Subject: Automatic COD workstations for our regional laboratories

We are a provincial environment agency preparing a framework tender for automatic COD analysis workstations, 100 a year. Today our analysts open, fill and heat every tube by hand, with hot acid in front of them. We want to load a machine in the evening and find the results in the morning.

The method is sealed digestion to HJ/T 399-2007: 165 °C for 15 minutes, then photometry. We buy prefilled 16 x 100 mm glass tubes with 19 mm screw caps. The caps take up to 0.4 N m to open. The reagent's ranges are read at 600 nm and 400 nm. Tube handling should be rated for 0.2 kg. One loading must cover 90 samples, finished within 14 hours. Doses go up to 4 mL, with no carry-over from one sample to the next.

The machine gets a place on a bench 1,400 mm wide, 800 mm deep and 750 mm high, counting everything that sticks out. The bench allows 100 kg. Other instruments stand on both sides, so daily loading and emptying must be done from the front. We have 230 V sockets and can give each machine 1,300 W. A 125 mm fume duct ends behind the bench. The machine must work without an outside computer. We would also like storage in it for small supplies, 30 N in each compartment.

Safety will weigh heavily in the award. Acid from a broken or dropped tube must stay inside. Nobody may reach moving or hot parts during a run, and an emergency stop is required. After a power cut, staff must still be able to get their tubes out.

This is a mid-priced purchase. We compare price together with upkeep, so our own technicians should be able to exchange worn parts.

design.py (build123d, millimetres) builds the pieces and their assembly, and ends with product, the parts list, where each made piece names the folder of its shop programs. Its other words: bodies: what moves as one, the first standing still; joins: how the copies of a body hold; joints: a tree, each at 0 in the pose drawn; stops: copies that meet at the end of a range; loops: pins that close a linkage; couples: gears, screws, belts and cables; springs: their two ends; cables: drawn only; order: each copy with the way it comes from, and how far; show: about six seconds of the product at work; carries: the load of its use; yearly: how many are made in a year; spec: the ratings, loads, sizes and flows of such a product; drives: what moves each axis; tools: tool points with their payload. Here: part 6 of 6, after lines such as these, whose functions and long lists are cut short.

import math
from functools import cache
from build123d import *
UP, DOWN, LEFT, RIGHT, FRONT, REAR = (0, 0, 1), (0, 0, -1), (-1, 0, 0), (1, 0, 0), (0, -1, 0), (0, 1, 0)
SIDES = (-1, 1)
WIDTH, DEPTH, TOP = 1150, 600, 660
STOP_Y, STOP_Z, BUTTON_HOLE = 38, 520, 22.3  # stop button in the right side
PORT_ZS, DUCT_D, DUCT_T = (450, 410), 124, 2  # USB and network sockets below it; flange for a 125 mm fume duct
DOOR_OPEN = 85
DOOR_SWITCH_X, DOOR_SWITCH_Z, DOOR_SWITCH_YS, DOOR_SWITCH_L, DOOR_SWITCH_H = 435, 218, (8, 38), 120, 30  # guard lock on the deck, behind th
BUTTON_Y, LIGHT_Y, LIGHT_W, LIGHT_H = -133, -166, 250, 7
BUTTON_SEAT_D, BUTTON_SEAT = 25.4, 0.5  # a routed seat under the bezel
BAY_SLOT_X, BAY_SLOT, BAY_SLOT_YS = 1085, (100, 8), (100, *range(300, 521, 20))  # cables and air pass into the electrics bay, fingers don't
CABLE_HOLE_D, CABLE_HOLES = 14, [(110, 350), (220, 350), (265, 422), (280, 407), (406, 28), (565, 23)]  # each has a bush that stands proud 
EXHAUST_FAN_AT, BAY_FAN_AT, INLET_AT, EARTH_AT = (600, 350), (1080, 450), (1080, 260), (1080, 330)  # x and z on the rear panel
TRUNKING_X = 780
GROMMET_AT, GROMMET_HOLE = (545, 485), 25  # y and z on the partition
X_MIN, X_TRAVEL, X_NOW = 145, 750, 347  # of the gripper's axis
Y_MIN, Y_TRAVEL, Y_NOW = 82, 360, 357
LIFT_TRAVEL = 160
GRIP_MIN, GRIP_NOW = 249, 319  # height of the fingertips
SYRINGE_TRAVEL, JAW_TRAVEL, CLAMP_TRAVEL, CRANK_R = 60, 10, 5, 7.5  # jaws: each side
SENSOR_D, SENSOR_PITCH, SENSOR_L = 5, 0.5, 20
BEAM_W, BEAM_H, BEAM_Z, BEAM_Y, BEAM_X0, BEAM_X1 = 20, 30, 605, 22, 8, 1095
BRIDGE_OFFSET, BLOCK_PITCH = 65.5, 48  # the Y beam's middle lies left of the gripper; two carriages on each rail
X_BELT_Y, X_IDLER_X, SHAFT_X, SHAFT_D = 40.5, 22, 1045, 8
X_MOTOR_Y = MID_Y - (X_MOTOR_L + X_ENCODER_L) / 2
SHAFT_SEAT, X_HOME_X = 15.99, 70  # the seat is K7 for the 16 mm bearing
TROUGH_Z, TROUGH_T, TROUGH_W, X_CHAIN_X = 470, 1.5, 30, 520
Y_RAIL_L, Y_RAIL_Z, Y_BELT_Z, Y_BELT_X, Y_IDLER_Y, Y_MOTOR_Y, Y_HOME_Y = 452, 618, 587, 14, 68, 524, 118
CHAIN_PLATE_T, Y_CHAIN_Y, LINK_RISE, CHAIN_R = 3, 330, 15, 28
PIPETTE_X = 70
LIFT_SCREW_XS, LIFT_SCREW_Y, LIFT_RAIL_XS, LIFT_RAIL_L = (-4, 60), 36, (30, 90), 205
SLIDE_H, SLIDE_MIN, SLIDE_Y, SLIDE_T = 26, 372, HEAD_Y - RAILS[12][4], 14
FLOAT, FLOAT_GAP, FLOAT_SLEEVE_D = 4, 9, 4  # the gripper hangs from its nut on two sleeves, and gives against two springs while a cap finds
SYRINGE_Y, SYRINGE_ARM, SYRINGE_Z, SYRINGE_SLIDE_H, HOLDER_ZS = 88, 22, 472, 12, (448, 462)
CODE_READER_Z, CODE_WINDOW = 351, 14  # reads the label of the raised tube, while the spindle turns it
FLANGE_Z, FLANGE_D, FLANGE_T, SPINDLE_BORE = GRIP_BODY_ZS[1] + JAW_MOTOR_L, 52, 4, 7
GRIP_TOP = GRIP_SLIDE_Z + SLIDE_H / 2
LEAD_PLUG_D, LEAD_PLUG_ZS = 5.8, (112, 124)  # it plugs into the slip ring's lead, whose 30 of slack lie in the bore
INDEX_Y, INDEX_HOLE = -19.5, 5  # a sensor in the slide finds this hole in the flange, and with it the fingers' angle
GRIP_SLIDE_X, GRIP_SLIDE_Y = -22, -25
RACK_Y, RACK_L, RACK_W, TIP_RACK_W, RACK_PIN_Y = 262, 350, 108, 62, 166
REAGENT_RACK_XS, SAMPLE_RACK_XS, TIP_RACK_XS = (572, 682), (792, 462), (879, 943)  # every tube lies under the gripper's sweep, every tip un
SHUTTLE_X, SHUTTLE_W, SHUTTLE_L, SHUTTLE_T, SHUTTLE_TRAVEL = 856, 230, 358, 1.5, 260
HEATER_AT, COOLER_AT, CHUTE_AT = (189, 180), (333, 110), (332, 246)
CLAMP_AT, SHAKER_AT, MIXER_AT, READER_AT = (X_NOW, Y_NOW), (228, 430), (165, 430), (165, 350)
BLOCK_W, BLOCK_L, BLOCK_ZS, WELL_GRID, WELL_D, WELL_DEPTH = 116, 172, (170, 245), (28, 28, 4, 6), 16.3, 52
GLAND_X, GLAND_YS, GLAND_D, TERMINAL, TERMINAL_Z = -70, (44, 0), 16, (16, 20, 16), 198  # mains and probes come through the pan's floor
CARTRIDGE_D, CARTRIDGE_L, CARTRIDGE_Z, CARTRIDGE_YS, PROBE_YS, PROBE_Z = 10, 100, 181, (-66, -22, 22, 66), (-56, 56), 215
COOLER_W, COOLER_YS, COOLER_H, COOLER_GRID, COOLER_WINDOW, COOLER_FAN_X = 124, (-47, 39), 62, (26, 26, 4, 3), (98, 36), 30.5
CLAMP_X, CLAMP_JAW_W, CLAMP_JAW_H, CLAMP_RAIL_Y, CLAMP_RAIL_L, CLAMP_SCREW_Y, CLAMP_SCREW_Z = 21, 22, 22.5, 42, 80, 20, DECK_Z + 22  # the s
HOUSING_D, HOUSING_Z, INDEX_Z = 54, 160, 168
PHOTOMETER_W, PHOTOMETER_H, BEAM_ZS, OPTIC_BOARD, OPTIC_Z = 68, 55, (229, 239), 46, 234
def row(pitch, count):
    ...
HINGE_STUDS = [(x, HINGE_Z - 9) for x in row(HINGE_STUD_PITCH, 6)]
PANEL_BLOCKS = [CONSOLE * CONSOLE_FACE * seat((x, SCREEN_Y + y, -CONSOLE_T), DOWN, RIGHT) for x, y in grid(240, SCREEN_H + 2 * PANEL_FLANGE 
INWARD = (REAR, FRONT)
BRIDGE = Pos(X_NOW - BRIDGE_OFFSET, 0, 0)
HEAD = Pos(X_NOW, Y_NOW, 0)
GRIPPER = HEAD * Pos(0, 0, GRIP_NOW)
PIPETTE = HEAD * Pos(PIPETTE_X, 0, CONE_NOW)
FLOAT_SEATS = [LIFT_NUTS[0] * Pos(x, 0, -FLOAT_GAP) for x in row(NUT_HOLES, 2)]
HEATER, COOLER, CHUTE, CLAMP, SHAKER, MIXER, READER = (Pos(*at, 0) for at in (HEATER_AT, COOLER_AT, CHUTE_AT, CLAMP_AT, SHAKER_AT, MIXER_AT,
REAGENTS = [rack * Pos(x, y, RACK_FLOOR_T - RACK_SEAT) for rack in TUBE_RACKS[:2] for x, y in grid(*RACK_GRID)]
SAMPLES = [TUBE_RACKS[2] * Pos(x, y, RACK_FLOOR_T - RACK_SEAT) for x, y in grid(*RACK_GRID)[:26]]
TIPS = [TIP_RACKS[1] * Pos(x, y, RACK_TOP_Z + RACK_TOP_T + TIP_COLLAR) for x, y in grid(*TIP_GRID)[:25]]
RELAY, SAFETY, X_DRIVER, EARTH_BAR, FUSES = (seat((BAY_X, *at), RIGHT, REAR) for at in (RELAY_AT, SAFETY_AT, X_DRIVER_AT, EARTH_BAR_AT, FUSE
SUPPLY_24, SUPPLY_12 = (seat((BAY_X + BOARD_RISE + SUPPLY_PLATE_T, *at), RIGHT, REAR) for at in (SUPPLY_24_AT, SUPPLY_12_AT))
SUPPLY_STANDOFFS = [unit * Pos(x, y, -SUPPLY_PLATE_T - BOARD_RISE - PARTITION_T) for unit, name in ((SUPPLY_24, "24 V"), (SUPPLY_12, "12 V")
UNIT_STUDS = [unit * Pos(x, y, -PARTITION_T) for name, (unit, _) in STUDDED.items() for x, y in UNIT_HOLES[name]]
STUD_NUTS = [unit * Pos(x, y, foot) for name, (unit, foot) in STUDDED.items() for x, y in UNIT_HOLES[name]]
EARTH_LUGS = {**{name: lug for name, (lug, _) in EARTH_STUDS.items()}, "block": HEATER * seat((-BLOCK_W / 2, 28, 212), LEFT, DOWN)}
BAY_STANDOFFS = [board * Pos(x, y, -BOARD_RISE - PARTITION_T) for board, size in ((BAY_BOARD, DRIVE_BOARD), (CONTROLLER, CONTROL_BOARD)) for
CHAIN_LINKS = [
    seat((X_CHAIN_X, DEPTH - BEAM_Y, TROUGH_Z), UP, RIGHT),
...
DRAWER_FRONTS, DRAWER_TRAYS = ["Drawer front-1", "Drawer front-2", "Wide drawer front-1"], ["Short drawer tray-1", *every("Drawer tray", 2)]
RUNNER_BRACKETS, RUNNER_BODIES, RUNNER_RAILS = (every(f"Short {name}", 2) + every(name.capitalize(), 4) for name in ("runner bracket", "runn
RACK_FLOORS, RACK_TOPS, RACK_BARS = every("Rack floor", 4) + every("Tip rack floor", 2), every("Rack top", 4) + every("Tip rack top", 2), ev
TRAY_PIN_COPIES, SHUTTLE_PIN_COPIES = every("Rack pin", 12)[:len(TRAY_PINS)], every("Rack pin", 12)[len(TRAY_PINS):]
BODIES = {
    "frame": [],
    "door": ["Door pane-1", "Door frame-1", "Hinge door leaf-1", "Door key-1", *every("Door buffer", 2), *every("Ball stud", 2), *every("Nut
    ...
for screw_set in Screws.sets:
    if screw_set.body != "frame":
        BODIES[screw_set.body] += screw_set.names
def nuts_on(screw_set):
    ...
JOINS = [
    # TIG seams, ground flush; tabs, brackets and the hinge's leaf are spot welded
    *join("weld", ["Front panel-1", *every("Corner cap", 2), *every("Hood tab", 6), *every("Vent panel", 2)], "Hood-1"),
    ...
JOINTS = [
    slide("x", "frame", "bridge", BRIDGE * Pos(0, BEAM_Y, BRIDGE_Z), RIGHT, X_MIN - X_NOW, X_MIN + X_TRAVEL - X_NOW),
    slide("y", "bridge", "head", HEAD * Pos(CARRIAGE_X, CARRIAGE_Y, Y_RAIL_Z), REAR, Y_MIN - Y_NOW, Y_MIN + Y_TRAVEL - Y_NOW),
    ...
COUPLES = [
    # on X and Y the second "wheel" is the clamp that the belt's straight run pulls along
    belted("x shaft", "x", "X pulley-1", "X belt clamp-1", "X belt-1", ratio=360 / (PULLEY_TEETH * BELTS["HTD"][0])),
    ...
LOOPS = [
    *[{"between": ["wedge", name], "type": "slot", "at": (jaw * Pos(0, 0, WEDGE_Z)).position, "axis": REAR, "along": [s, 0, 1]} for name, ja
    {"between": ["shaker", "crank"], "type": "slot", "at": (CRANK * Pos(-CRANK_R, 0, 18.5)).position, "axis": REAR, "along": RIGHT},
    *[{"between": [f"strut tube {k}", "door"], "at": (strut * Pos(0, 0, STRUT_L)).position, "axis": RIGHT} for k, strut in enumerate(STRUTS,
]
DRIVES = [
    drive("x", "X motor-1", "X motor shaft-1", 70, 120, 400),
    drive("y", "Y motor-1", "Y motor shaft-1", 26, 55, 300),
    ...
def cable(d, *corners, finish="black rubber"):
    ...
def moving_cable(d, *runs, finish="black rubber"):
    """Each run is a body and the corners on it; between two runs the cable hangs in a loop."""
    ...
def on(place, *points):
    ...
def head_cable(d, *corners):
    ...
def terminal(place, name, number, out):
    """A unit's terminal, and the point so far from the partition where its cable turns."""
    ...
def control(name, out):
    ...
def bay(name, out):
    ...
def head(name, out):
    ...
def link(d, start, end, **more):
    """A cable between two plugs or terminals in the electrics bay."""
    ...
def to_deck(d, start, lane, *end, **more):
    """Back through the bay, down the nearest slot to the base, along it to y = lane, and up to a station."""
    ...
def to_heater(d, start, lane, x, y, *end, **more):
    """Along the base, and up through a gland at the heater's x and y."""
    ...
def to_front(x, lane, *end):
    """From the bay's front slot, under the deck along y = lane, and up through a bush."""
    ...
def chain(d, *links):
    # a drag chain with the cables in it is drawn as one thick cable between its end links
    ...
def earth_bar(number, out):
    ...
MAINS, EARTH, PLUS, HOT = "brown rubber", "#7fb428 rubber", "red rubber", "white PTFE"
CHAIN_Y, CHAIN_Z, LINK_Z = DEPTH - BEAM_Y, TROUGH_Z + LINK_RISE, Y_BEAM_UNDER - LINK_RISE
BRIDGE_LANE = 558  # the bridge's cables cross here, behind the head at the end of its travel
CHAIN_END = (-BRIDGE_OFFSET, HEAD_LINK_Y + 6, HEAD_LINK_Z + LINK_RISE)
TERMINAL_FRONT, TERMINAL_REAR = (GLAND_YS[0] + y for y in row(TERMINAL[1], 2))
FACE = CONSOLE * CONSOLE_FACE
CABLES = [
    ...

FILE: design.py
    to_heater(3, earth_bar(6, 56), 322, GLAND_X, GLAND_YS[0] - 3.2, (GLAND_X, GLAND_YS[0] - 3.2, 176), (-60.1, 28, 186), (-60.1, 28, 198), finish="#7fb428 PTFE"),
    to_heater(6, terminal(RELAY, "relay", 2, 50), 318, GLAND_X, GLAND_YS[0] + 1.6, (GLAND_X, GLAND_YS[0] + 1.6, TERMINAL_Z - TERMINAL[0] / 2), finish=HOT),
    *[cable(1.6, *on(HEATER, (-BLOCK_W / 2, y, CARTRIDGE_Z + 2 * s), (-68, y, CARTRIDGE_Z + 2 * s), (-68, TERMINAL_FRONT if y < GLAND_YS[0] else TERMINAL_REAR, TERMINAL_Z + 4.5 * s)), finish=HOT) for y in CARTRIDGE_YS for s in SIDES],
    cable(1.6, *on(HEATER, (-77, 4, PROBE_Z), (-82.6, 4, PROBE_Z), (-82.6, 18, 204), (-70, TERMINAL_FRONT, 202)), finish=HOT),
    cable(1.6, *on(HEATER, (-77, -4, PROBE_Z), (-82.6, -4, PROBE_Z), (-82.6, 14, 200), (-70, TERMINAL_FRONT, 198)), finish=HOT),
    link(5, terminal(SUPPLY_24, "24 V", 9, 100), terminal(SAFETY, "safety", 3, 100), finish=PLUS),
    link(4, terminal(SUPPLY_24, "24 V", 8, 116), control("feed", 116), finish=PLUS),
    link(5, terminal(SAFETY, "safety", 4, 84), terminal(FUSES, "fuses", 1, 84), finish=PLUS),
    link(5, terminal(FUSES, "fuses", 3, 62), terminal(X_DRIVER, "driver", 1, 62), finish=PLUS),
    link(5, terminal(FUSES, "fuses", 2, 124), bay("feed", 124), finish=PLUS),
    link(3, control("enable", 96), terminal(SAFETY, "safety", 5, 96)),
    cable(4, (WIDTH - 47, STOP_Y, STOP_Z), (1088, STOP_Y, STOP_Z), (1088, 240, STOP_Z), *terminal(SAFETY, "safety", 8, 90)[::-1], finish="yellow rubber"),
    cable(6, *terminal(X_DRIVER, "driver", 4, 80), (1090, X_MOTOR_Y + 52, 540), (SHAFT_X, X_MOTOR_Y + 52, 540), (SHAFT_X, X_MOTOR_Y + 52, 572.8)),
    link(3, control("x driver", 84), terminal(X_DRIVER, "driver", 6, 84)),
    link(3, control("heater", 106), terminal(RELAY, "relay", 4, 106)),
    link(3, control("bay bus", 30), bay("bus", 30)),
    cable(2.5, *control("x home", 28), (1038, 70, 560), (1038, 40, 575), (1038, 5, 575), (1030, 5, BEAM_Z + 2), (X_HOME_X + 20, 4.5, BEAM_Z + 2), (X_HOME_X, 4.5, BEAM_Z), (X_HOME_X, 13.5, BEAM_Z)),
    cable(4, *terminal(SAFETY, "safety", 6, 82), (1092, BAY_SLOT_YS[0], 434), *to_front(1092, 20.5, (CABLE_HOLES[5][0], 20.5, 222), (DOOR_SWITCH_X + DOOR_SWITCH_L - 15, 20.5, 222)), finish="yellow rubber"),
    cable(3, *control("door", 36), *to_front(1046, 25.5, (CABLE_HOLES[5][0], 25.5, 222), (DOOR_SWITCH_X + DOOR_SWITCH_L - 15, 25.5, 222))),
    cable(2.5, *control("bay fan", 122), (1132, 585, 443), (BAY_FAN_AT[0] + 30, 585, 443)),
    cable(2.5, *control("exhaust", 110), (1120, 520, 443), (1120, 520, 14), (1060, 520, 14), (1060, 580, 14), (TRUNKING_X, 580, 14), (TRUNKING_X, 580, 300), (EXHAUST_FAN_AT[0] + 60, 580, 300)),
    # the console
    cable(4, *terminal(SUPPLY_12, "12 V", 5, 94), (1104, 60, 439), (1083, 40, 364), (1083, -36, 364), *on(FACE, (126, -50, -21), (100, -50, -21)), finish=PLUS),
    cable(3, *control("console", 50), (1060, 60, 400), (1071, 30, 364), (1071, -36, 364), *on(FACE, (114, -70, -21), (100, -70, -21))),
    cable(2, *on(FACE, (0, BUTTON_Y, -30 - BUTTON_SEAT), (0, BUTTON_Y, -40), (0, -60, -40), (0, -60, -30))),
    *[cable(4, (WIDTH - 30, STOP_Y, z), (1077, STOP_Y, z), (1077, STOP_Y, low), (1077, -36, low), *on(FACE, (x, y, -21), (100, y, -21))) for z, low, x, y in ((PORT_ZS[0], 370, 120, -30), (PORT_ZS[1], 358, 136, -10))],
    *[cable(1.4, *on(FACE, (x, LIGHT_Y, -5.8), (x, LIGHT_Y, -21), (x, -95, -21)), finish=finish) for x, finish in ((58, PLUS), (62, "black rubber"))],
    # the stations
    to_deck(4, bay("motor 1", 48), 422, (265, 422, CLAMP_SCREW_Z), (265, 402.2, CLAMP_SCREW_Z)),
    to_deck(4, bay("motor 2", 52), 504, (SHAKER_AT[0], 504, 139.3)),
    to_deck(4, bay("motor 3", 56), 390, (MIXER_AT[0], 390, 144), (MIXER_AT[0], 404.8, 144)),
    to_deck(4, bay("motor 4", 60), 310, (READER_AT[0], 310, 144), (READER_AT[0], 324.8, 144)),
    to_deck(2.5, bay("sensor 1", 41), 407, (280, 407, CLAMP_SCREW_Z), (289, 407, CLAMP_SCREW_Z)),
    to_deck(2.5, bay("sensor 2", 44), SHAKER_AT[1], (*SHAKER_AT, 122.5)),
    to_deck(2.5, bay("sensor 3", 66), 436, (127, MIXER_AT[1], INDEX_Z), (137.5, MIXER_AT[1], INDEX_Z)),
    to_deck(2.5, bay("sensor 4", 70), 344, (127, READER_AT[1], INDEX_Z), (137.5, READER_AT[1], INDEX_Z)),
    to_deck(3, control("emitter", 74), 350, (110, 350, OPTIC_Z), (122, 350, OPTIC_Z), finish="grey rubber"),
    to_deck(3, control("detector", 78), 350, (220, 350, OPTIC_Z), (208, 350, OPTIC_Z), finish="grey rubber"),
    *[to_heater(2.5, control(f"probe {k}", out), lane, GLAND_X, way, (GLAND_X, way, 178), (-79, 8 * way, 186), (-79, y, 192), (-79, y, PROBE_Z), (-67, y, PROBE_Z), finish=HOT)
      for k, out, lane, way, y in ((1, 82, 326, -2, PROBE_YS[0]), (2, 86, 330, 2, PROBE_YS[1]))],
    cable(2.5, *control("cooler 1", 90), (1100, BAY_SLOT_YS[0], 377), *to_front(1100, 30, (406, 30, 222), (406, 50, 222), (COOLER_AT[0] + COOLER_FAN_X + 30, 50, 222))),
    cable(2.5, *control("cooler 2", 94), (1104, BAY_SLOT_YS[0], 377), *to_front(1104, 26, (406, 26, 218), (262, 26, 218), (262, 50, 218), (COOLER_AT[0] - COOLER_FAN_X - 30, 50, 218))),
    # the gantry: feed, bus and the Y motor's lines are gathered into one sleeve
    cable(5, *terminal(FUSES, "fuses", 4, 86), (1096, 400, CHAIN_Z), (1075, 470, CHAIN_Z), finish=PLUS),
    cable(3, *control("head bus", 46), (1056, 200, CHAIN_Z), (1075, 470, CHAIN_Z)),
    cable(5, *bay("motor 5", 65), (1075, 330, 330), (1075, 420, CHAIN_Z), (1075, 470, CHAIN_Z)),
    cable(8, (1075, 470, CHAIN_Z), (1075, *GROMMET_AT), (975, *GROMMET_AT), (930, CHAIN_Y, CHAIN_Z), (X_CHAIN_X + 6, CHAIN_Y, CHAIN_Z)),
    chain(14, ("frame", CHAIN_LINKS[0]), ("bridge", CHAIN_LINKS[1])),
    moving_cable(6, ("bridge", *on(BRIDGE, (36, CHAIN_Y, 546), (80, CHAIN_Y, 546), (80, BRIDGE_LANE, 505), (0, BRIDGE_LANE, 505), (0, 500, LINK_Z), (0, Y_CHAIN_Y + 6, LINK_Z)))),
    moving_cable(4, ("bridge", *on(BRIDGE, (36, CHAIN_Y, 546), (70, CHAIN_Y, 546), (70, BRIDGE_LANE, 512), (-10, BRIDGE_LANE, 512), (-51.5, Y_MOTOR_Y, 512), (-51.5, Y_MOTOR_Y, 561.8)))),
    moving_cable(2.5, ("bridge", *on(BRIDGE, (-11.5, Y_HOME_Y, 597), (-21, Y_HOME_Y, 597), (-21, 380, 570), (0, 365, LINK_Z), (0, Y_CHAIN_Y + 6, LINK_Z)))),
    chain(14, ("bridge", CHAIN_LINKS[2]), ("head", CHAIN_LINKS[3])),
    head_cable(5, CHAIN_END, (-BRIDGE_OFFSET, 106, CHAIN_END[2]), (20, 106, 420), *head("feed", 34)[::-1]),
    head_cable(3, CHAIN_END, (-BRIDGE_OFFSET, 105, CHAIN_END[2] + 4), *head("bus", 32)[::-1]),
    head_cable(2.5, CHAIN_END, (-BRIDGE_OFFSET, 104, CHAIN_END[2] - 4), *head("sensor 4", 31)[::-1]),
    # the head; the cables of motors 3 and 4 go to the left before they rise, to pass the sleeve that comes through the partition
    head_cable(4, *head("motor 4", 24), (66, 96, 477), (66, 96, 602), (34.5, 76, 602), (34.5, LIFT_SCREW_Y, 602), (21.2, LIFT_SCREW_Y, 602)),
    head_cable(2, *head("brake", 20), (42, 92, 560), (30, 70, 618), (-4, 70, 618), (-4, 56.2, 618)),
    head_cable(4, *head("motor 5", 24), (99, 96, 585), (60, 90, 602), (60, 61.2, 602)),
    head_cable(4, *head("motor 3", 33), (54, 105, 445), (54, 105, 570), (54, SYRINGE_Y, 596), (25.2, SYRINGE_Y, 596)),
    head_cable(2.5, *head("sensor 1", 25), (46, 97, 560), (28, 60, 580), (28, 38, 580), (28, 38, 570)),
    head_cable(2.5, *head("sensor 2", 28), (80, 100, 560), (92, 60, 580), (92, 38, 580), (92, 38, 570)),
    head_cable(2.5, *head("sensor 3", 31), (50, 103, 580), (27, 97, 580), (27, 97, 570)),
    head_cable(2.5, *head("reader", 36), (30, 108, CODE_READER_Z), (30, 78, CODE_READER_Z), (17, 78, CODE_READER_Z)),
    head_cable(3, *head("motor 1", 22), (20, 94, 381), (0, 73, 381)),
    head_cable(3, *head("spindle", 38), (24, 110, 400), (14, 80, 381), (0, 73, 381)),
    # the gripper's cable rises outside all that turns with the spindle, and comes forward only above the raised flange
    moving_cable(4, ("head", *on(HEAD, (0, 73, 381), (-46, 73, 381), (-46, 48, 381), (-28, 22, 381), (-28, 22, 522), (-28, 6, 542), (-28, 6, 552))), ("gripper carriage", *on(GRIPPER, (-26, -22, 217), (-26, -22, 198), (-8, -8, 198)))),
    moving_cable(3, ("gripper carriage", *on(GRIPPER, (-8, -8, 198), (0, 0, 198), (0, 0, 182)))),
    moving_cable(3, ("gripper carriage", *on(GRIPPER, (-8, -8, 198), (2, -8, 207), (15, -8, 207)))),
    moving_cable(2.5, ("gripper carriage", *on(GRIPPER, (-8, -8, 198), (0, GRIP_SLIDE_Y - 3, 190), (0, GRIP_SLIDE_Y - 3, 155), (0, INDEX_Y, 143), (0, INDEX_Y, GRIP_TOP - SLIDE_H + SENSOR_L)))),
    moving_cable(3, ("spindle", *on(GRIPPER, (0, 0, 149), (0, 0, LEAD_PLUG_ZS[1])))),  # its slack is not drawn
    *[moving_cable(0.7, ("spindle", *on(GRIPPER, (x, 0, LEAD_PLUG_ZS[0]), (x, 0, FLANGE_Z + 1.2), (x, 29, FLANGE_Z + 1.2), (x, 29, 97.5), (x, 25.2, 97.5)))) for x in row(0.7, 8)],
    # air hose from the syringe to the tip cone
    moving_cable(4, ("head", *on(HEAD, (-SYRINGE_ARM, SYRINGE_Y, 370), (-SYRINGE_ARM, SYRINGE_Y, 330), (97, 70, 330), (97, 4, 330), (97, 4, 480))), ("pipette lift", *on(PIPETTE, (0, 0, 156), (0, 0, 141))), finish="#cfe3f0 plastic"),
]


def put(names, way=None, travel=0):
    """A step that brings the copies from a way; a place stands for its z axis."""
    names, way = [names] if isinstance(names, str) else names, Plane(way).z_dir if isinstance(way, Location) else way
    return [{"put": names, **({"from": way, "travel": travel} if way else {})}]


def fit_nuts(*sets, only=slice(None)):
    return [step for screw_set in sets for name, place in list(zip(nuts_on(screw_set), along([screw_set], 0)))[only] for step in put(name, place, 10)]


def tighten(*sets, only=slice(None)):
    """Steps that drive the screws in, those that look the same way together."""
    steps = []
    for screw_set in sets:
        ways = {}
        for name, place in list(zip(screw_set.names, screw_set.places))[only]:
            ways.setdefault(tuple(round(v, 4) for v in Plane(place).z_dir), []).append(name)
        steps += [step for way, names in ways.items() for step in put(names, way, screw_set.length + 12)]
    return steps


def group(name, way, travel, *steps):
    return [{"group": name, "steps": sum(steps, [])}, *put(f"@{name}", way, travel)]


def lug(name):
    k, place = list(EARTH_LUGS).index(name) + 1, EARTH_LUGS[name]
    return put(f"Earth lug-{k}", place, 12) + put(f"Lock washer-{k}", place, 12)


def earth_stud(name):
    return tighten(EARTH_SCREWS[name]) + lug(name) + fit_nuts(EARTH_SCREWS[name])


def wind(*belts):  # the belts are threaded round their pulleys
    return [{"put": [name], "in_place": "wound"} for name in belts]


def open_in_place(ring):
    """An O-ring is folded, and springs open in its groove."""
    return [{"put": [ring], "in_place": "opened"}]

def bearing(k, way=UP):
    return put([f"Bearing outer ring-{k}", f"Bearing inner ring-{k}"], way, 40)


def bearing_pair(k):
    return bearing(2 * k - 1) + put([f"Bearing spacer-{k}", f"Inner spacer-{k}"], UP, 40) + bearing(2 * k)


def runner(k):
    pair, side = divmod(k - 1, 2)
    return group(f"runner {k}", UP, 150, put(RUNNER_BRACKETS[k - 1]), fit_nuts(BRACKET_SCREWS[pair], only=slice(2 * side, 2 * side + 2)), put([RUNNER_BODIES[k - 1], RUNNER_RAILS[k - 1]], LEFT if side else RIGHT, 30),
                 tighten(RUNNER_SCREWS[pair], only=slice(3 * side, 3 * side + 3)))


def drawer(k):
    panel = group(f"front {k}", FRONT, 30, put(DRAWER_FRONTS[k - 1]), put(copies("Weld bush", *range(4 * k - 3, 4 * k + 1)), REAR, 20))
    return group(f"drawer {k}", UP, 120, put(DRAWER_TRAYS[k - 1]), panel, tighten(FRONT_SCREWS[k - 1])) + tighten(TRAY_SCREWS[k - 1])


def spinner(k, cup):
    cup_group = group(f"cup {k}", UP, 60, put(cup), open_in_place(f"Cup ring-{k}"))
    return (group(f"spinner {k}", DOWN, 60, put(f"Spinner housing-{k}"), bearing_pair(k + 1)) + cup_group
            + put([f"Spinner motor-{k}", f"Spinner motor shaft-{k}"], DOWN, 50) + tighten(SPINNER_SCREWS, only=slice(4 * k - 4, 4 * k)) + put(CUP_SCREWS[k - 1].names, LEFT, 40) + put(f"Home sensor-{k + 7}", LEFT, 30))


def rack(k):
    return group(f"rack {k}", UP, 120, put(RACK_FLOORS[k - 1]), put(copies("Rack side", 2 * k - 1, 2 * k), UP, 30), put(RACK_BARS[2 * k - 2], FRONT, 15), put(RACK_BARS[2 * k - 1], REAR, 15), put(RACK_TOPS[k - 1], UP, 30))


def jaw(k):
    return group(f"jaw {k}", DOWN, 50, put(f"Jaw-{k}"), put(copies("Finger", 2 * k - 1, 2 * k), DOWN, 20), put(copies("Finger sleeve", 2 * k - 1, 2 * k), DOWN, 20))


def x_drive(k):
    inward = INWARD[k - 1]
    return group(f"x beam {k}", INWARD[2 - k], 60, put(f"X beam-{k}"), put(f"Shaft bearing-{k}", inward, 15), put(f"Cross shaft-{k}", inward, 20), put(f"X pulley-{k}", inward, 210), tighten(X_PULLEY_SCREWS, only=slice(k - 1, k)))


def x_beam(k):
    inward, count = INWARD[k - 1], len(X_RAIL_SCREWS.places) // 2
    return (put(f"X rail-{k}", UP, 30) + tighten(X_RAIL_SCREWS, only=slice(count * k - count, count * k)) + put(f"X block-{2 * k}", LEFT, 320) + put(f"X block-{2 * k - 1}", LEFT, 280)
            + put(copies("Buffer", 2 * k - 1, 2 * k), UP, 20) + put(f"Idler axle-{k}", inward, 25) + put(f"Penny washer-{k + 4}", INWARD[2 - k], 10) + put([f"X idler core-{k}", f"X idler-{k}"], inward, 25))


def strut(k):
    return put([f"Gas spring rod-{k}", f"Gas spring tube-{k}", *copies("Ball stud", k, k + 2)], RIGHT if k == 1 else LEFT, 25) + put(copies("Nut M6", k, k + 2), LEFT if k == 1 else RIGHT, 8)


GRIPPER_STEPS = [
    put("Gripper slide-1"), put("Home sensor-10", UP, 30), bearing_pair(1), put("Bearing retainer-1", UP, 20), put(every("Standoff", 3), UP, 20),
    group("hand", DOWN, 60, put(["Jaw motor-1", "Jaw screw-1"]), put("Gripper body-1", DOWN, 40), tighten(JAW_MOTOR_SCREWS), put(["Thrust washer-1", "Thrust bearing-1"], DOWN, 40), put("Thrust nut-1", DOWN, 35),
          group("wedge", DOWN, 30, put("Wedge-1"), put("Wedge nut-1", FRONT, 15)), jaw(1), jaw(2), put(every("Wedge pin", 2), FRONT, 35), put(every("Jaw rod", 2), RIGHT, 65),
          group("spindle", UP, 20, put("Spindle-1"), put("Lead plug-1", DOWN, 30)), tighten(SPINDLE_SCREWS)),
    put("Spindle gear-1", UP, 30), tighten(GEAR_SCREWS[0]),
    group("spindle drive", UP, 40, put("Drive plate-1"), put(["Spindle motor-1", "Spindle motor shaft-1"], UP, 40), tighten(SPINDLE_MOTOR_SCREWS), put("Motor gear-1", DOWN, 30), tighten(GEAR_SCREWS[1])),
    tighten(DRIVE_PLATE_SCREWS), put(["Slip ring-1", "Slip ring rotor-1"], UP, 30), tighten(SLIP_RING_SCREWS),
]
HEAD_STEPS = [
    put("Head plate-1"), put(copies("Dowel", 9, 10), LEFT, 15), put(every("Lift rail", 2), FRONT, 20), tighten(LIFT_RAIL_SCREWS), put(every("Lift block", 2), UP, 160), put(copies("Buffer", 7, 8), FRONT, 20),
    put("Code reader-1", REAR, 20), tighten(CODE_READER_SCREWS),
    group("syringe pump", REAR, 50, put("Syringe holder-1"), put("Syringe guide-1", UP, 30), tighten(GUIDE_SCREW), put(["Syringe barrel-1", "Syringe plunger-1"], UP, 100),
          put("Syringe keeper-1", REAR, 30), tighten(KEEPER_SCREWS), put("Syringe stop-1", UP, 110),
          group("syringe slide", UP, 110, put("Syringe slide-1"), put("Syringe nut-1", UP, 20), tighten(SYRINGE_NUT_SCREWS)), tighten(PLUNGER_SCREW)),
    tighten(HOLDER_SCREWS),
    group("gripper", FRONT, 80, *GRIPPER_STEPS), tighten(LIFT_BLOCK_SCREWS[0]),
    group("pipette", FRONT, 80, put("Pipette slide-1"), put("Pipette tube-1", DOWN, 50), tighten(PIPE_SCREW), put("Tip cone-1", DOWN, 20), put("Push-in fitting-1", UP, 15), put("Pipette tip-1", DOWN, 20)), tighten(LIFT_BLOCK_SCREWS[1]),
    put(every("Float sleeve", 2), UP, 40), put(every("Float spring", 2), UP, 20),
    group("lift motors", UP, 230, put("Motor plate-1"), put(copies("Buffer", 9, 10, 11), DOWN, 15), *[put([f"{name} motor-1", f"{name} screw-1", f"{name} nut-1"], UP, 220) for name in ("Gripper lift", "Pipette lift")],
          put(["Syringe motor-1", "Syringe screw-1"], UP, 120), tighten(HEAD_MOTOR_SCREWS), put(copies("Home sensor", 3, 4, 5), UP, 25)),
    tighten(MOTOR_PLATE_SCREWS, *LIFT_NUT_SCREWS),
    put(every("Board spacer", 6), REAR, 20), put("Drive board-2", REAR, 20), tighten(HEAD_BOARD_SCREWS),
]
BRIDGE_STEPS = [
    put("Y beam-1"), put("Y rail-1", RIGHT, 20), tighten(Y_RAIL_SCREWS), put("Y block-1", REAR, 200), put("Y block-2", REAR, 160), put(copies("Buffer", 5, 6), RIGHT, 20), put("Home sensor-2", LEFT, 25),
    group("y motor", LEFT, 40, put(["Y motor-1", "Y motor shaft-1"]), put("Motor pulley-1", RIGHT, 30), tighten(Y_ROTOR_SCREW)), tighten(Y_MOTOR_SCREWS),
    put("Idler axle-3", RIGHT, 25), put("Axle spacer-1", LEFT, 15), put("Penny washer-7", LEFT, 10), tighten(Y_AXLE_SCREW), put(["Y idler core-1", "Y idler-1"], RIGHT, 25), tighten(Y_IDLER_SCREW, Y_TENSION_SCREW), wind("Y belt-1"),
    put("Chain link-3", DOWN, 20), tighten(LINK_SCREWS[2]), put(every("Bridge plate", 2), UP, 20), tighten(Y_BEAM_SCREWS),
    put("Y belt clamp-1", RIGHT, 25), put("Y carriage-1", RIGHT, 25), tighten(Y_BLOCK_SCREWS, Y_CLAMP_SCREWS),
    group("head", RIGHT, 160, *HEAD_STEPS), tighten(HEAD_SCREWS), put("Head cover-1", FRONT, 110), tighten(*COVER_SCREWS),
    put("Chain bracket-1", LEFT, 30), tighten(CHAIN_BRACKET_SCREWS), put("Chain link-4", LEFT, 30), tighten(LINK_SCREWS[3]),
]
DECK_STEPS = [
    put("Deck-1"), put(copies("Dowel", 11, 12, 13, 14), UP, 20), put("Catch cup-1", UP, 40),
    put("Clamp rail-1", UP, 20), tighten(CLAMP_RAIL_SCREWS), put("Clamp block-2", RIGHT, 90), put("Clamp block-1", RIGHT, 50),
    *[group(f"clamp jaw {k}", UP, 30, put(f"Clamp jaw-{k}"), put(f"Clamp pad-{k}", way, 15)) for k, way in ((1, LEFT), (2, RIGHT))], tighten(*CLAMP_JAW_SCREWS),
    group("clamp drive", LEFT, 90, put("Clamp plate-1"), put(["Clamp motor-1", "Clamp screw-1", *every("Clamp nut", 2)], LEFT, 100), tighten(CLAMP_MOTOR_SCREWS), put("Home sensor-6", LEFT, 25)), tighten(CLAMP_PLATE_SCREWS, *CLAMP_NUT_SCREWS),
    spinner(1, "Mixer cup-1"), spinner(2, "Reader cup-1"), put("Spill collar-3", UP, 30), put("Reader dish-1", UP, 30),
    group("photometer", UP, 30, put("Photometer body-1"), put(["Orange filter-1", "Violet filter-1"], RIGHT, 20), put("Emitter board-1", LEFT, 20), put("Detector board-1", RIGHT, 20), tighten(OPTIC_SCREWS)), tighten(PHOTOMETER_SCREWS),
    group("shaker", DOWN, 80, put("Shaker bracket-1"), fit_nuts(SHAKER_SCREWS), put(["Shaker motor-1", "Shaker motor shaft-1"], REAR, 40), tighten(SHAKER_MOTOR_SCREWS), put("Home sensor-7", DOWN, 25),
          group("crank", FRONT, 55, put("Crank-1"), put("Crank pin-1", FRONT, 20), put("Crank roller-1", FRONT, 15)), tighten(CRANK_SCREW), put("Shaker slide-1", FRONT, 40)),
    tighten(SHAKER_SCREWS), put(every("Shaker rod", 2), UP, 80), put("Shaker cup-1", UP, 40), tighten(SHAKER_CUP_SCREW), open_in_place("Cup ring-3"),
    put(every("Spill collar", 2) + every("Deck bush", len(DECK_BUSHES)), UP, 60),
    group("cooler", UP, 20, put("Cooling rack-1"), put(every("Small fan", 2), FRONT, 20), put(every("Small fan guard", 2), FRONT, 20), tighten(COOLER_FAN_SCREWS)), tighten(COOLER_SCREWS),
    group("kerb", UP, 30, put("Heater kerb-1"), put("Heater kerb-2", FRONT, 20)), put(copies("Ceramic spacer", 5, 6, 7, 8), UP, 20),
    group("heater", UP, 90, put("Heater pan-1"), put("Pan end-1", LEFT, 15), put("Pan end-2", RIGHT, 15), put(every("Gland", 2), DOWN, 15), put(every("Gland nut", 2), UP, 65), put("Insulating board-1", UP, 65), put(every("Ceramic spacer", 4), UP, 65),
          group("block", UP, 60, put("Digestion block-1"), put(every("Cartridge heater", 4), LEFT, 110), tighten(CARTRIDGE_SCREWS), put([*every("Temperature probe", 2), "Thermal cutout-1", "Terminal block-1"], LEFT, 25), tighten(CUTOUT_SCREWS, TERMINAL_SCREW),
                lug("block"), tighten(BLOCK_EARTH_SCREW)),
          put(every("Ceramic washer", 4), DOWN, 10), tighten(HEATER_SCREWS), put("Insulating jacket-1", UP, 100)),
    tighten(PAN_SCREWS), put("Heater guard-1", UP, 60), tighten(GUARD_SCREWS),
    group("spill tray", DOWN, 60, put("Spill tray-1"), put("Tray end-1", LEFT, 15), put("Tray end-2", RIGHT, 15), put(TRAY_PIN_COPIES, UP, 15)), tighten(SPILL_SCREWS),
    put(["Shuttle rail-1", "Glide strip-1"], UP, 20), tighten(SHUTTLE_RAIL_SCREWS, GLIDE_SCREWS), put("Shuttle block-1", RIGHT, 250), put("Shuttle block-2", RIGHT, 40), put(copies("Buffer", 12, 13), UP, 20),
    group("shuttle", UP, 70, put("Shuttle-1"), put(SHUTTLE_PIN_COPIES, UP, 15),
          group("latch", UP, 25, put(["Index plunger-1", "Index pin-1"]), put("Plunger nut-1", DOWN, 25)), put("Plunger nut-2", DOWN, 20)), tighten(SHUTTLE_SCREWS),
    *[group(f"post {k}", UP, 20, put(f"Post-{k}"), put(f"Dowel-{k}", DOWN, 15)) for k in range(1, 5)], tighten(POST_SCREWS), put(["Door switch-1", "Lock release-1"], UP, 20), tighten(DOOR_SWITCH_SCREWS),
]
ELECTRICS_STEPS = [
    put("Partition-1"), put("Grommet-1", RIGHT, 15), put(every("Board standoff", len(BAY_STANDOFFS + SUPPLY_STANDOFFS)) + every("Clinch stud", len(UNIT_STUDS)), LEFT, 15),
    put(["Heater relay-1", "X driver-1", "Fuse block-1", "Earth bar-1", "DIN rail-1", "Drive board-1", "Control board-1"], RIGHT, 20),
    put(every("Nut M4", len(nuts("Nut M4") + STUD_NUTS))[-len(STUD_NUTS):], RIGHT, 45), put("Safety relay-1", RIGHT, 20),
    *[group(f"{name} supply", RIGHT, 20, put(f"{piece}-1"), put(f"{piece} plate-1", LEFT, 15), tighten(SUPPLY_SCREWS[name])) for name, piece in (("24 V", "Motion supply"), ("12 V", "Computer supply"))],
    tighten(SUPPLY_PLATE_SCREWS, BAY_BOARD_SCREWS),
]
X_FRAME_STEPS = [
    put("Cross member-1"), group("x motor", LEFT, 60, put("X motor bracket-1"), put(["X motor-1", "X motor shaft-1"], REAR, 40), tighten(X_MOTOR_SCREWS), fit_nuts(X_MOTOR_SCREWS)),
    tighten(X_BRACKET_SCREWS), fit_nuts(X_BRACKET_SCREWS), put("Coupling-1", FRONT, 30), put("Coupling-2", REAR, 30),
    *[group(f"bearing block {k}", LEFT, 30, put(f"Bearing block-{k}"), put(f"Shaft bearing-{k + 2}", inward, 15)) for k, inward in enumerate(INWARD, 1)],
    x_drive(1), x_drive(2), tighten(CROSS_SCREWS, PILLOW_SCREWS, COUPLING_SCREWS),
]
BEHIND = PANEL_BLOCKS[0]
CONSOLE_STEPS = [
    put("Console-1"), *[group(f"panel block {k}", BEHIND, 80, put(f"Panel block-{k}"), put(f"Insert-{k + 4}", BEHIND, 15)) for k in range(1, 5)],
    put("Touch panel-1", BEHIND, 80), put(every("Penny washer", 4), BEHIND, 60), tighten(PANEL_SCREWS), put("Light strip-1", LIGHT, 15), put("LED bar-1", REAR, 80), put("Power button-1", POWER_BUTTON, 40), put("Button nut-2", BEHIND, 80),
    *[group(f"console block {k}", REAR, 30, put(f"Console block-{k}"), put(f"Insert-{k}", REAR, 15)) for k in range(1, 5)], put("Console back-1", REAR, 20), put("Grommet-2", REAR, 15),
]
SHELL_STEPS = [
    put("Hood-1"), fit_nuts(HATCH_SCREWS), *[group(f"tab {k}", REAR, 30, put(f"Hood tab-{k}"), fit_nuts(TAB_SCREWS, only=slice(k - 1, k))) for k in range(1, 7)],
    put("Front panel-1", FRONT, 50), put(every("Corner cap", 2), FRONT, 30), put(every("Strut bracket", 2) + copies("Hood tab", 7, 8), REAR, 40), put("Vent panel-1", RIGHT, 30), put("Vent panel-2", LEFT, 30),
    earth_stud("hood"), put("Side window-1", LEFT, 20), put(["Stop button-1", "USB socket-1", "Network socket-1"], RIGHT, 60), put(copies("Button nut", 1, 3, 4), LEFT, 60),
    group("console", FRONT, 30, *CONSOLE_STEPS), tighten(CONSOLE_SCREWS),
    group("door", FRONT, 40, put("Door frame-1"), put(["Hinge leaf-1", "Hinge door leaf-1"], REAR, 30), put("Door key-1", REAR, 20), put("Door pane-1", FRONT, 20), put(every("Door buffer", 2), REAR, 20)),
    put(every("Nut M3", len(HINGE_STUDS)), REAR, 20), strut(1), strut(2),
]
ORDER = sum([
    put("Base-1"), fit_nuts(BACK_SCREWS), earth_stud("base"), put(every("Foot", 8), DOWN, 30), put(every("Pillar", 8), UP, 30),
    *[runner(k) for k in range(1, 7)], tighten(*BRACKET_SCREWS), drawer(1), drawer(2), drawer(3),
    group("deck", UP, 120, *DECK_STEPS), tighten(DECK_SCREWS), put("Waste bin-1", UP, 190), put("Tip chute-1", UP, 30), tighten(CHUTE_SCREWS),
    group("trough", REAR, 40, put("Chain trough-1"), fit_nuts(LINK_SCREWS[0])), tighten(TROUGH_SCREWS), put("Chain link-1", UP, 20), tighten(LINK_SCREWS[0]),
    group("electrics", RIGHT, 60, *ELECTRICS_STEPS),
    tighten(PARTITION_SCREWS, FLANGE_SCREWS), earth_stud("deck"),
    group("x frame", UP, 90, *X_FRAME_STEPS), put(copies("Dowel", 5, 6, 7, 8), UP, 45), tighten(BEAM_SCREWS), x_beam(1), x_beam(2), tighten(X_AXLE_SCREWS, X_IDLER_SCREWS, X_TENSION_SCREWS), put("Home sensor-1", FRONT, 25), wind("X belt-1", "X belt-2"),
    *[rack(k) for k in range(1, 7)],
    group("bridge", UP, 350, *BRIDGE_STEPS), tighten(X_BLOCK_SCREWS), put(every("Belt block", 2), LEFT, 80), put(every("X belt clamp", 2), LEFT, 80), tighten(X_CLAMP_SCREWS),
    put("Chain plate-1", DOWN, 20), tighten(CHAIN_PLATE_SCREWS), put("Chain link-2", DOWN, 20), tighten(LINK_SCREWS[1]),
    put(every("Reagent tube", len(REAGENTS)) + every("Reagent cap", len(REAGENTS)), UP, 100), put(every("Sample tube", len(SAMPLES)), UP, 100), put(every("Spare tip", len(TIPS)), UP, 90),
    group("shell", FRONT, 640, *SHELL_STEPS), [{"put": SILL_SCREWS.names, "path": [(0, 0, 120), (0, DEPTH + 20, 0)]}],
    group("rear", REAR, 60, put("Rear panel-1"), put(["Exhaust fan-1", "Small fan-3", "Trunking-1"], FRONT, 20), put("Fan guard-1", FRONT, 20), put(["Mains inlet-1", "Duct flange-1"], REAR, 60),
          tighten(EXHAUST_SCREWS, BAY_FAN_SCREWS, INLET_SCREWS), fit_nuts(EXHAUST_SCREWS, BAY_FAN_SCREWS), put(copies("Nut M3", 7, 8), FRONT, 60), earth_stud("rear panel")),
    tighten(TAB_SCREWS, BACK_SCREWS), group("cover", RIGHT, 30, put("Service cover-1"), earth_stud("cover")), tighten(HATCH_SCREWS),
], [])


def over(x, y, tool=0):
    """The gantry's move that brings the gripper, or the tool so far right of it, over a point of the deck."""
    return {"x": x - tool - X_NOW, "y": y - Y_NOW}


RAISED = {"gripper lift": GRIP_MIN + LIFT_TRAVEL - GRIP_NOW, "pipette lift": 0}
SHOW = [
    {"move": {"door": DOOR_OPEN, "drawer 2": 150, **RAISED}, "seconds": 1},
    {"move": {**over(REAGENT_RACK_XS[0] - 13, RACK_Y - 130), "jaws": -1, "drawer 2": 0}, "seconds": 0.9},
    {"move": {"gripper lift": GRIP_MIN - GRIP_NOW}, "seconds": 0.5},
    {"move": {"jaws": -2.4}, "seconds": 0.2},
    {"move": RAISED, "seconds": 0.5},
    {"move": over(*CLAMP_AT), "seconds": 0.7},
    {"move": {"gripper lift": -33, "gripper float": 2, "tube clamp": CLAMP_TRAVEL}, "seconds": 0.4},
    {"move": {"cap spindle": 720, "gripper float": 0, **RAISED}, "seconds": 0.7},
    {"move": over(SAMPLE_RACK_XS[0] - 39, RACK_Y - 104, PIPETTE_X), "seconds": 0.8},
    {"move": {"pipette lift": -113}, "seconds": 0.4},
    {"move": {"syringe": 36}, "seconds": 0.4},
    {"move": RAISED, "seconds": 0.4},
    {"move": over(*CLAMP_AT, PIPETTE_X), "seconds": 0.8},
    {"move": {"pipette lift": -50, "syringe": 0}, "seconds": 0.5},
    {"move": {**RAISED, "tube clamp": 0, "jaws": 4}, "seconds": 0.3},
    {"move": {**over(HEATER_AT[0] + 14, HEATER_AT[1] - 42), "shaker crank": 1440, "mixer": 1080, "reader cup": 360}, "seconds": 1.2},
]

product = {
    "name": "Automatic COD analysis workstation",
    "yearly": 100,
    "pieces": PIECES,
    "bodies": BODIES,
    "joins": JOINS,
    "joints": JOINTS,
    "stops": [{"joint": "door", "at": 0, "between": ["Door buffer-1", "Front panel-1"]}, {"joint": "door", "at": DOOR_OPEN, "between": ["Gas spring tube-1", "Gas spring rod-1"]},
              {"joint": "jaws", "at": -JAW_TRAVEL / 2, "between": ["Jaw-1", "Jaw-2"]}, {"joint": "jaws", "at": JAW_TRAVEL / 2, "between": ["Jaw-1", "Gripper body-1"]},
              {"joint": "gripper float", "at": 0, "between": ["Gripper slide-1", LIFT_NUT_SCREWS[0].names[0]]}, {"joint": "gripper float", "at": FLOAT, "between": ["Gripper slide-1", "Gripper lift nut-1"]},
              {"joint": "syringe", "at": 0, "between": ["Syringe slide-1", "Syringe stop-1"]},
              {"joint": "shuttle", "at": 0, "between": ["Shuttle block-2", "Buffer-13"]}, {"joint": "shuttle", "at": SHUTTLE_TRAVEL, "between": ["Shuttle block-1", "Buffer-12"]}],
    "springs": [{"copy": f"Float spring-{k}", "from": ["gripper carriage", place.position], "to": ["gripper lift", (place * Pos(0, 0, FLOAT_GAP)).position]} for k, place in enumerate(FLOAT_SEATS, 1)],
    "couples": COUPLES,
    "loops": LOOPS,
    "drives": DRIVES,
    "tools": [{"on": "Gripper body-1", "at": (GRIPPER * Pos(0, 0, 7)).position, "payload_kg": 0.2}, {"on": "Tip cone-1", "at": PIPETTE.position, "payload_kg": 0.01}],
    "carries": [{"on": [tray], "newtons": 30} for tray in DRAWER_TRAYS],
    "cables": CABLES,
    "order": ORDER,
    "show": SHOW,
    "spec": {"grams": 75000, "volts": 230, "watts": 1300, "hot": {"Digestion block-1": 165, **{name: 220 for name in every("Cartridge heater", 4)}}},
}
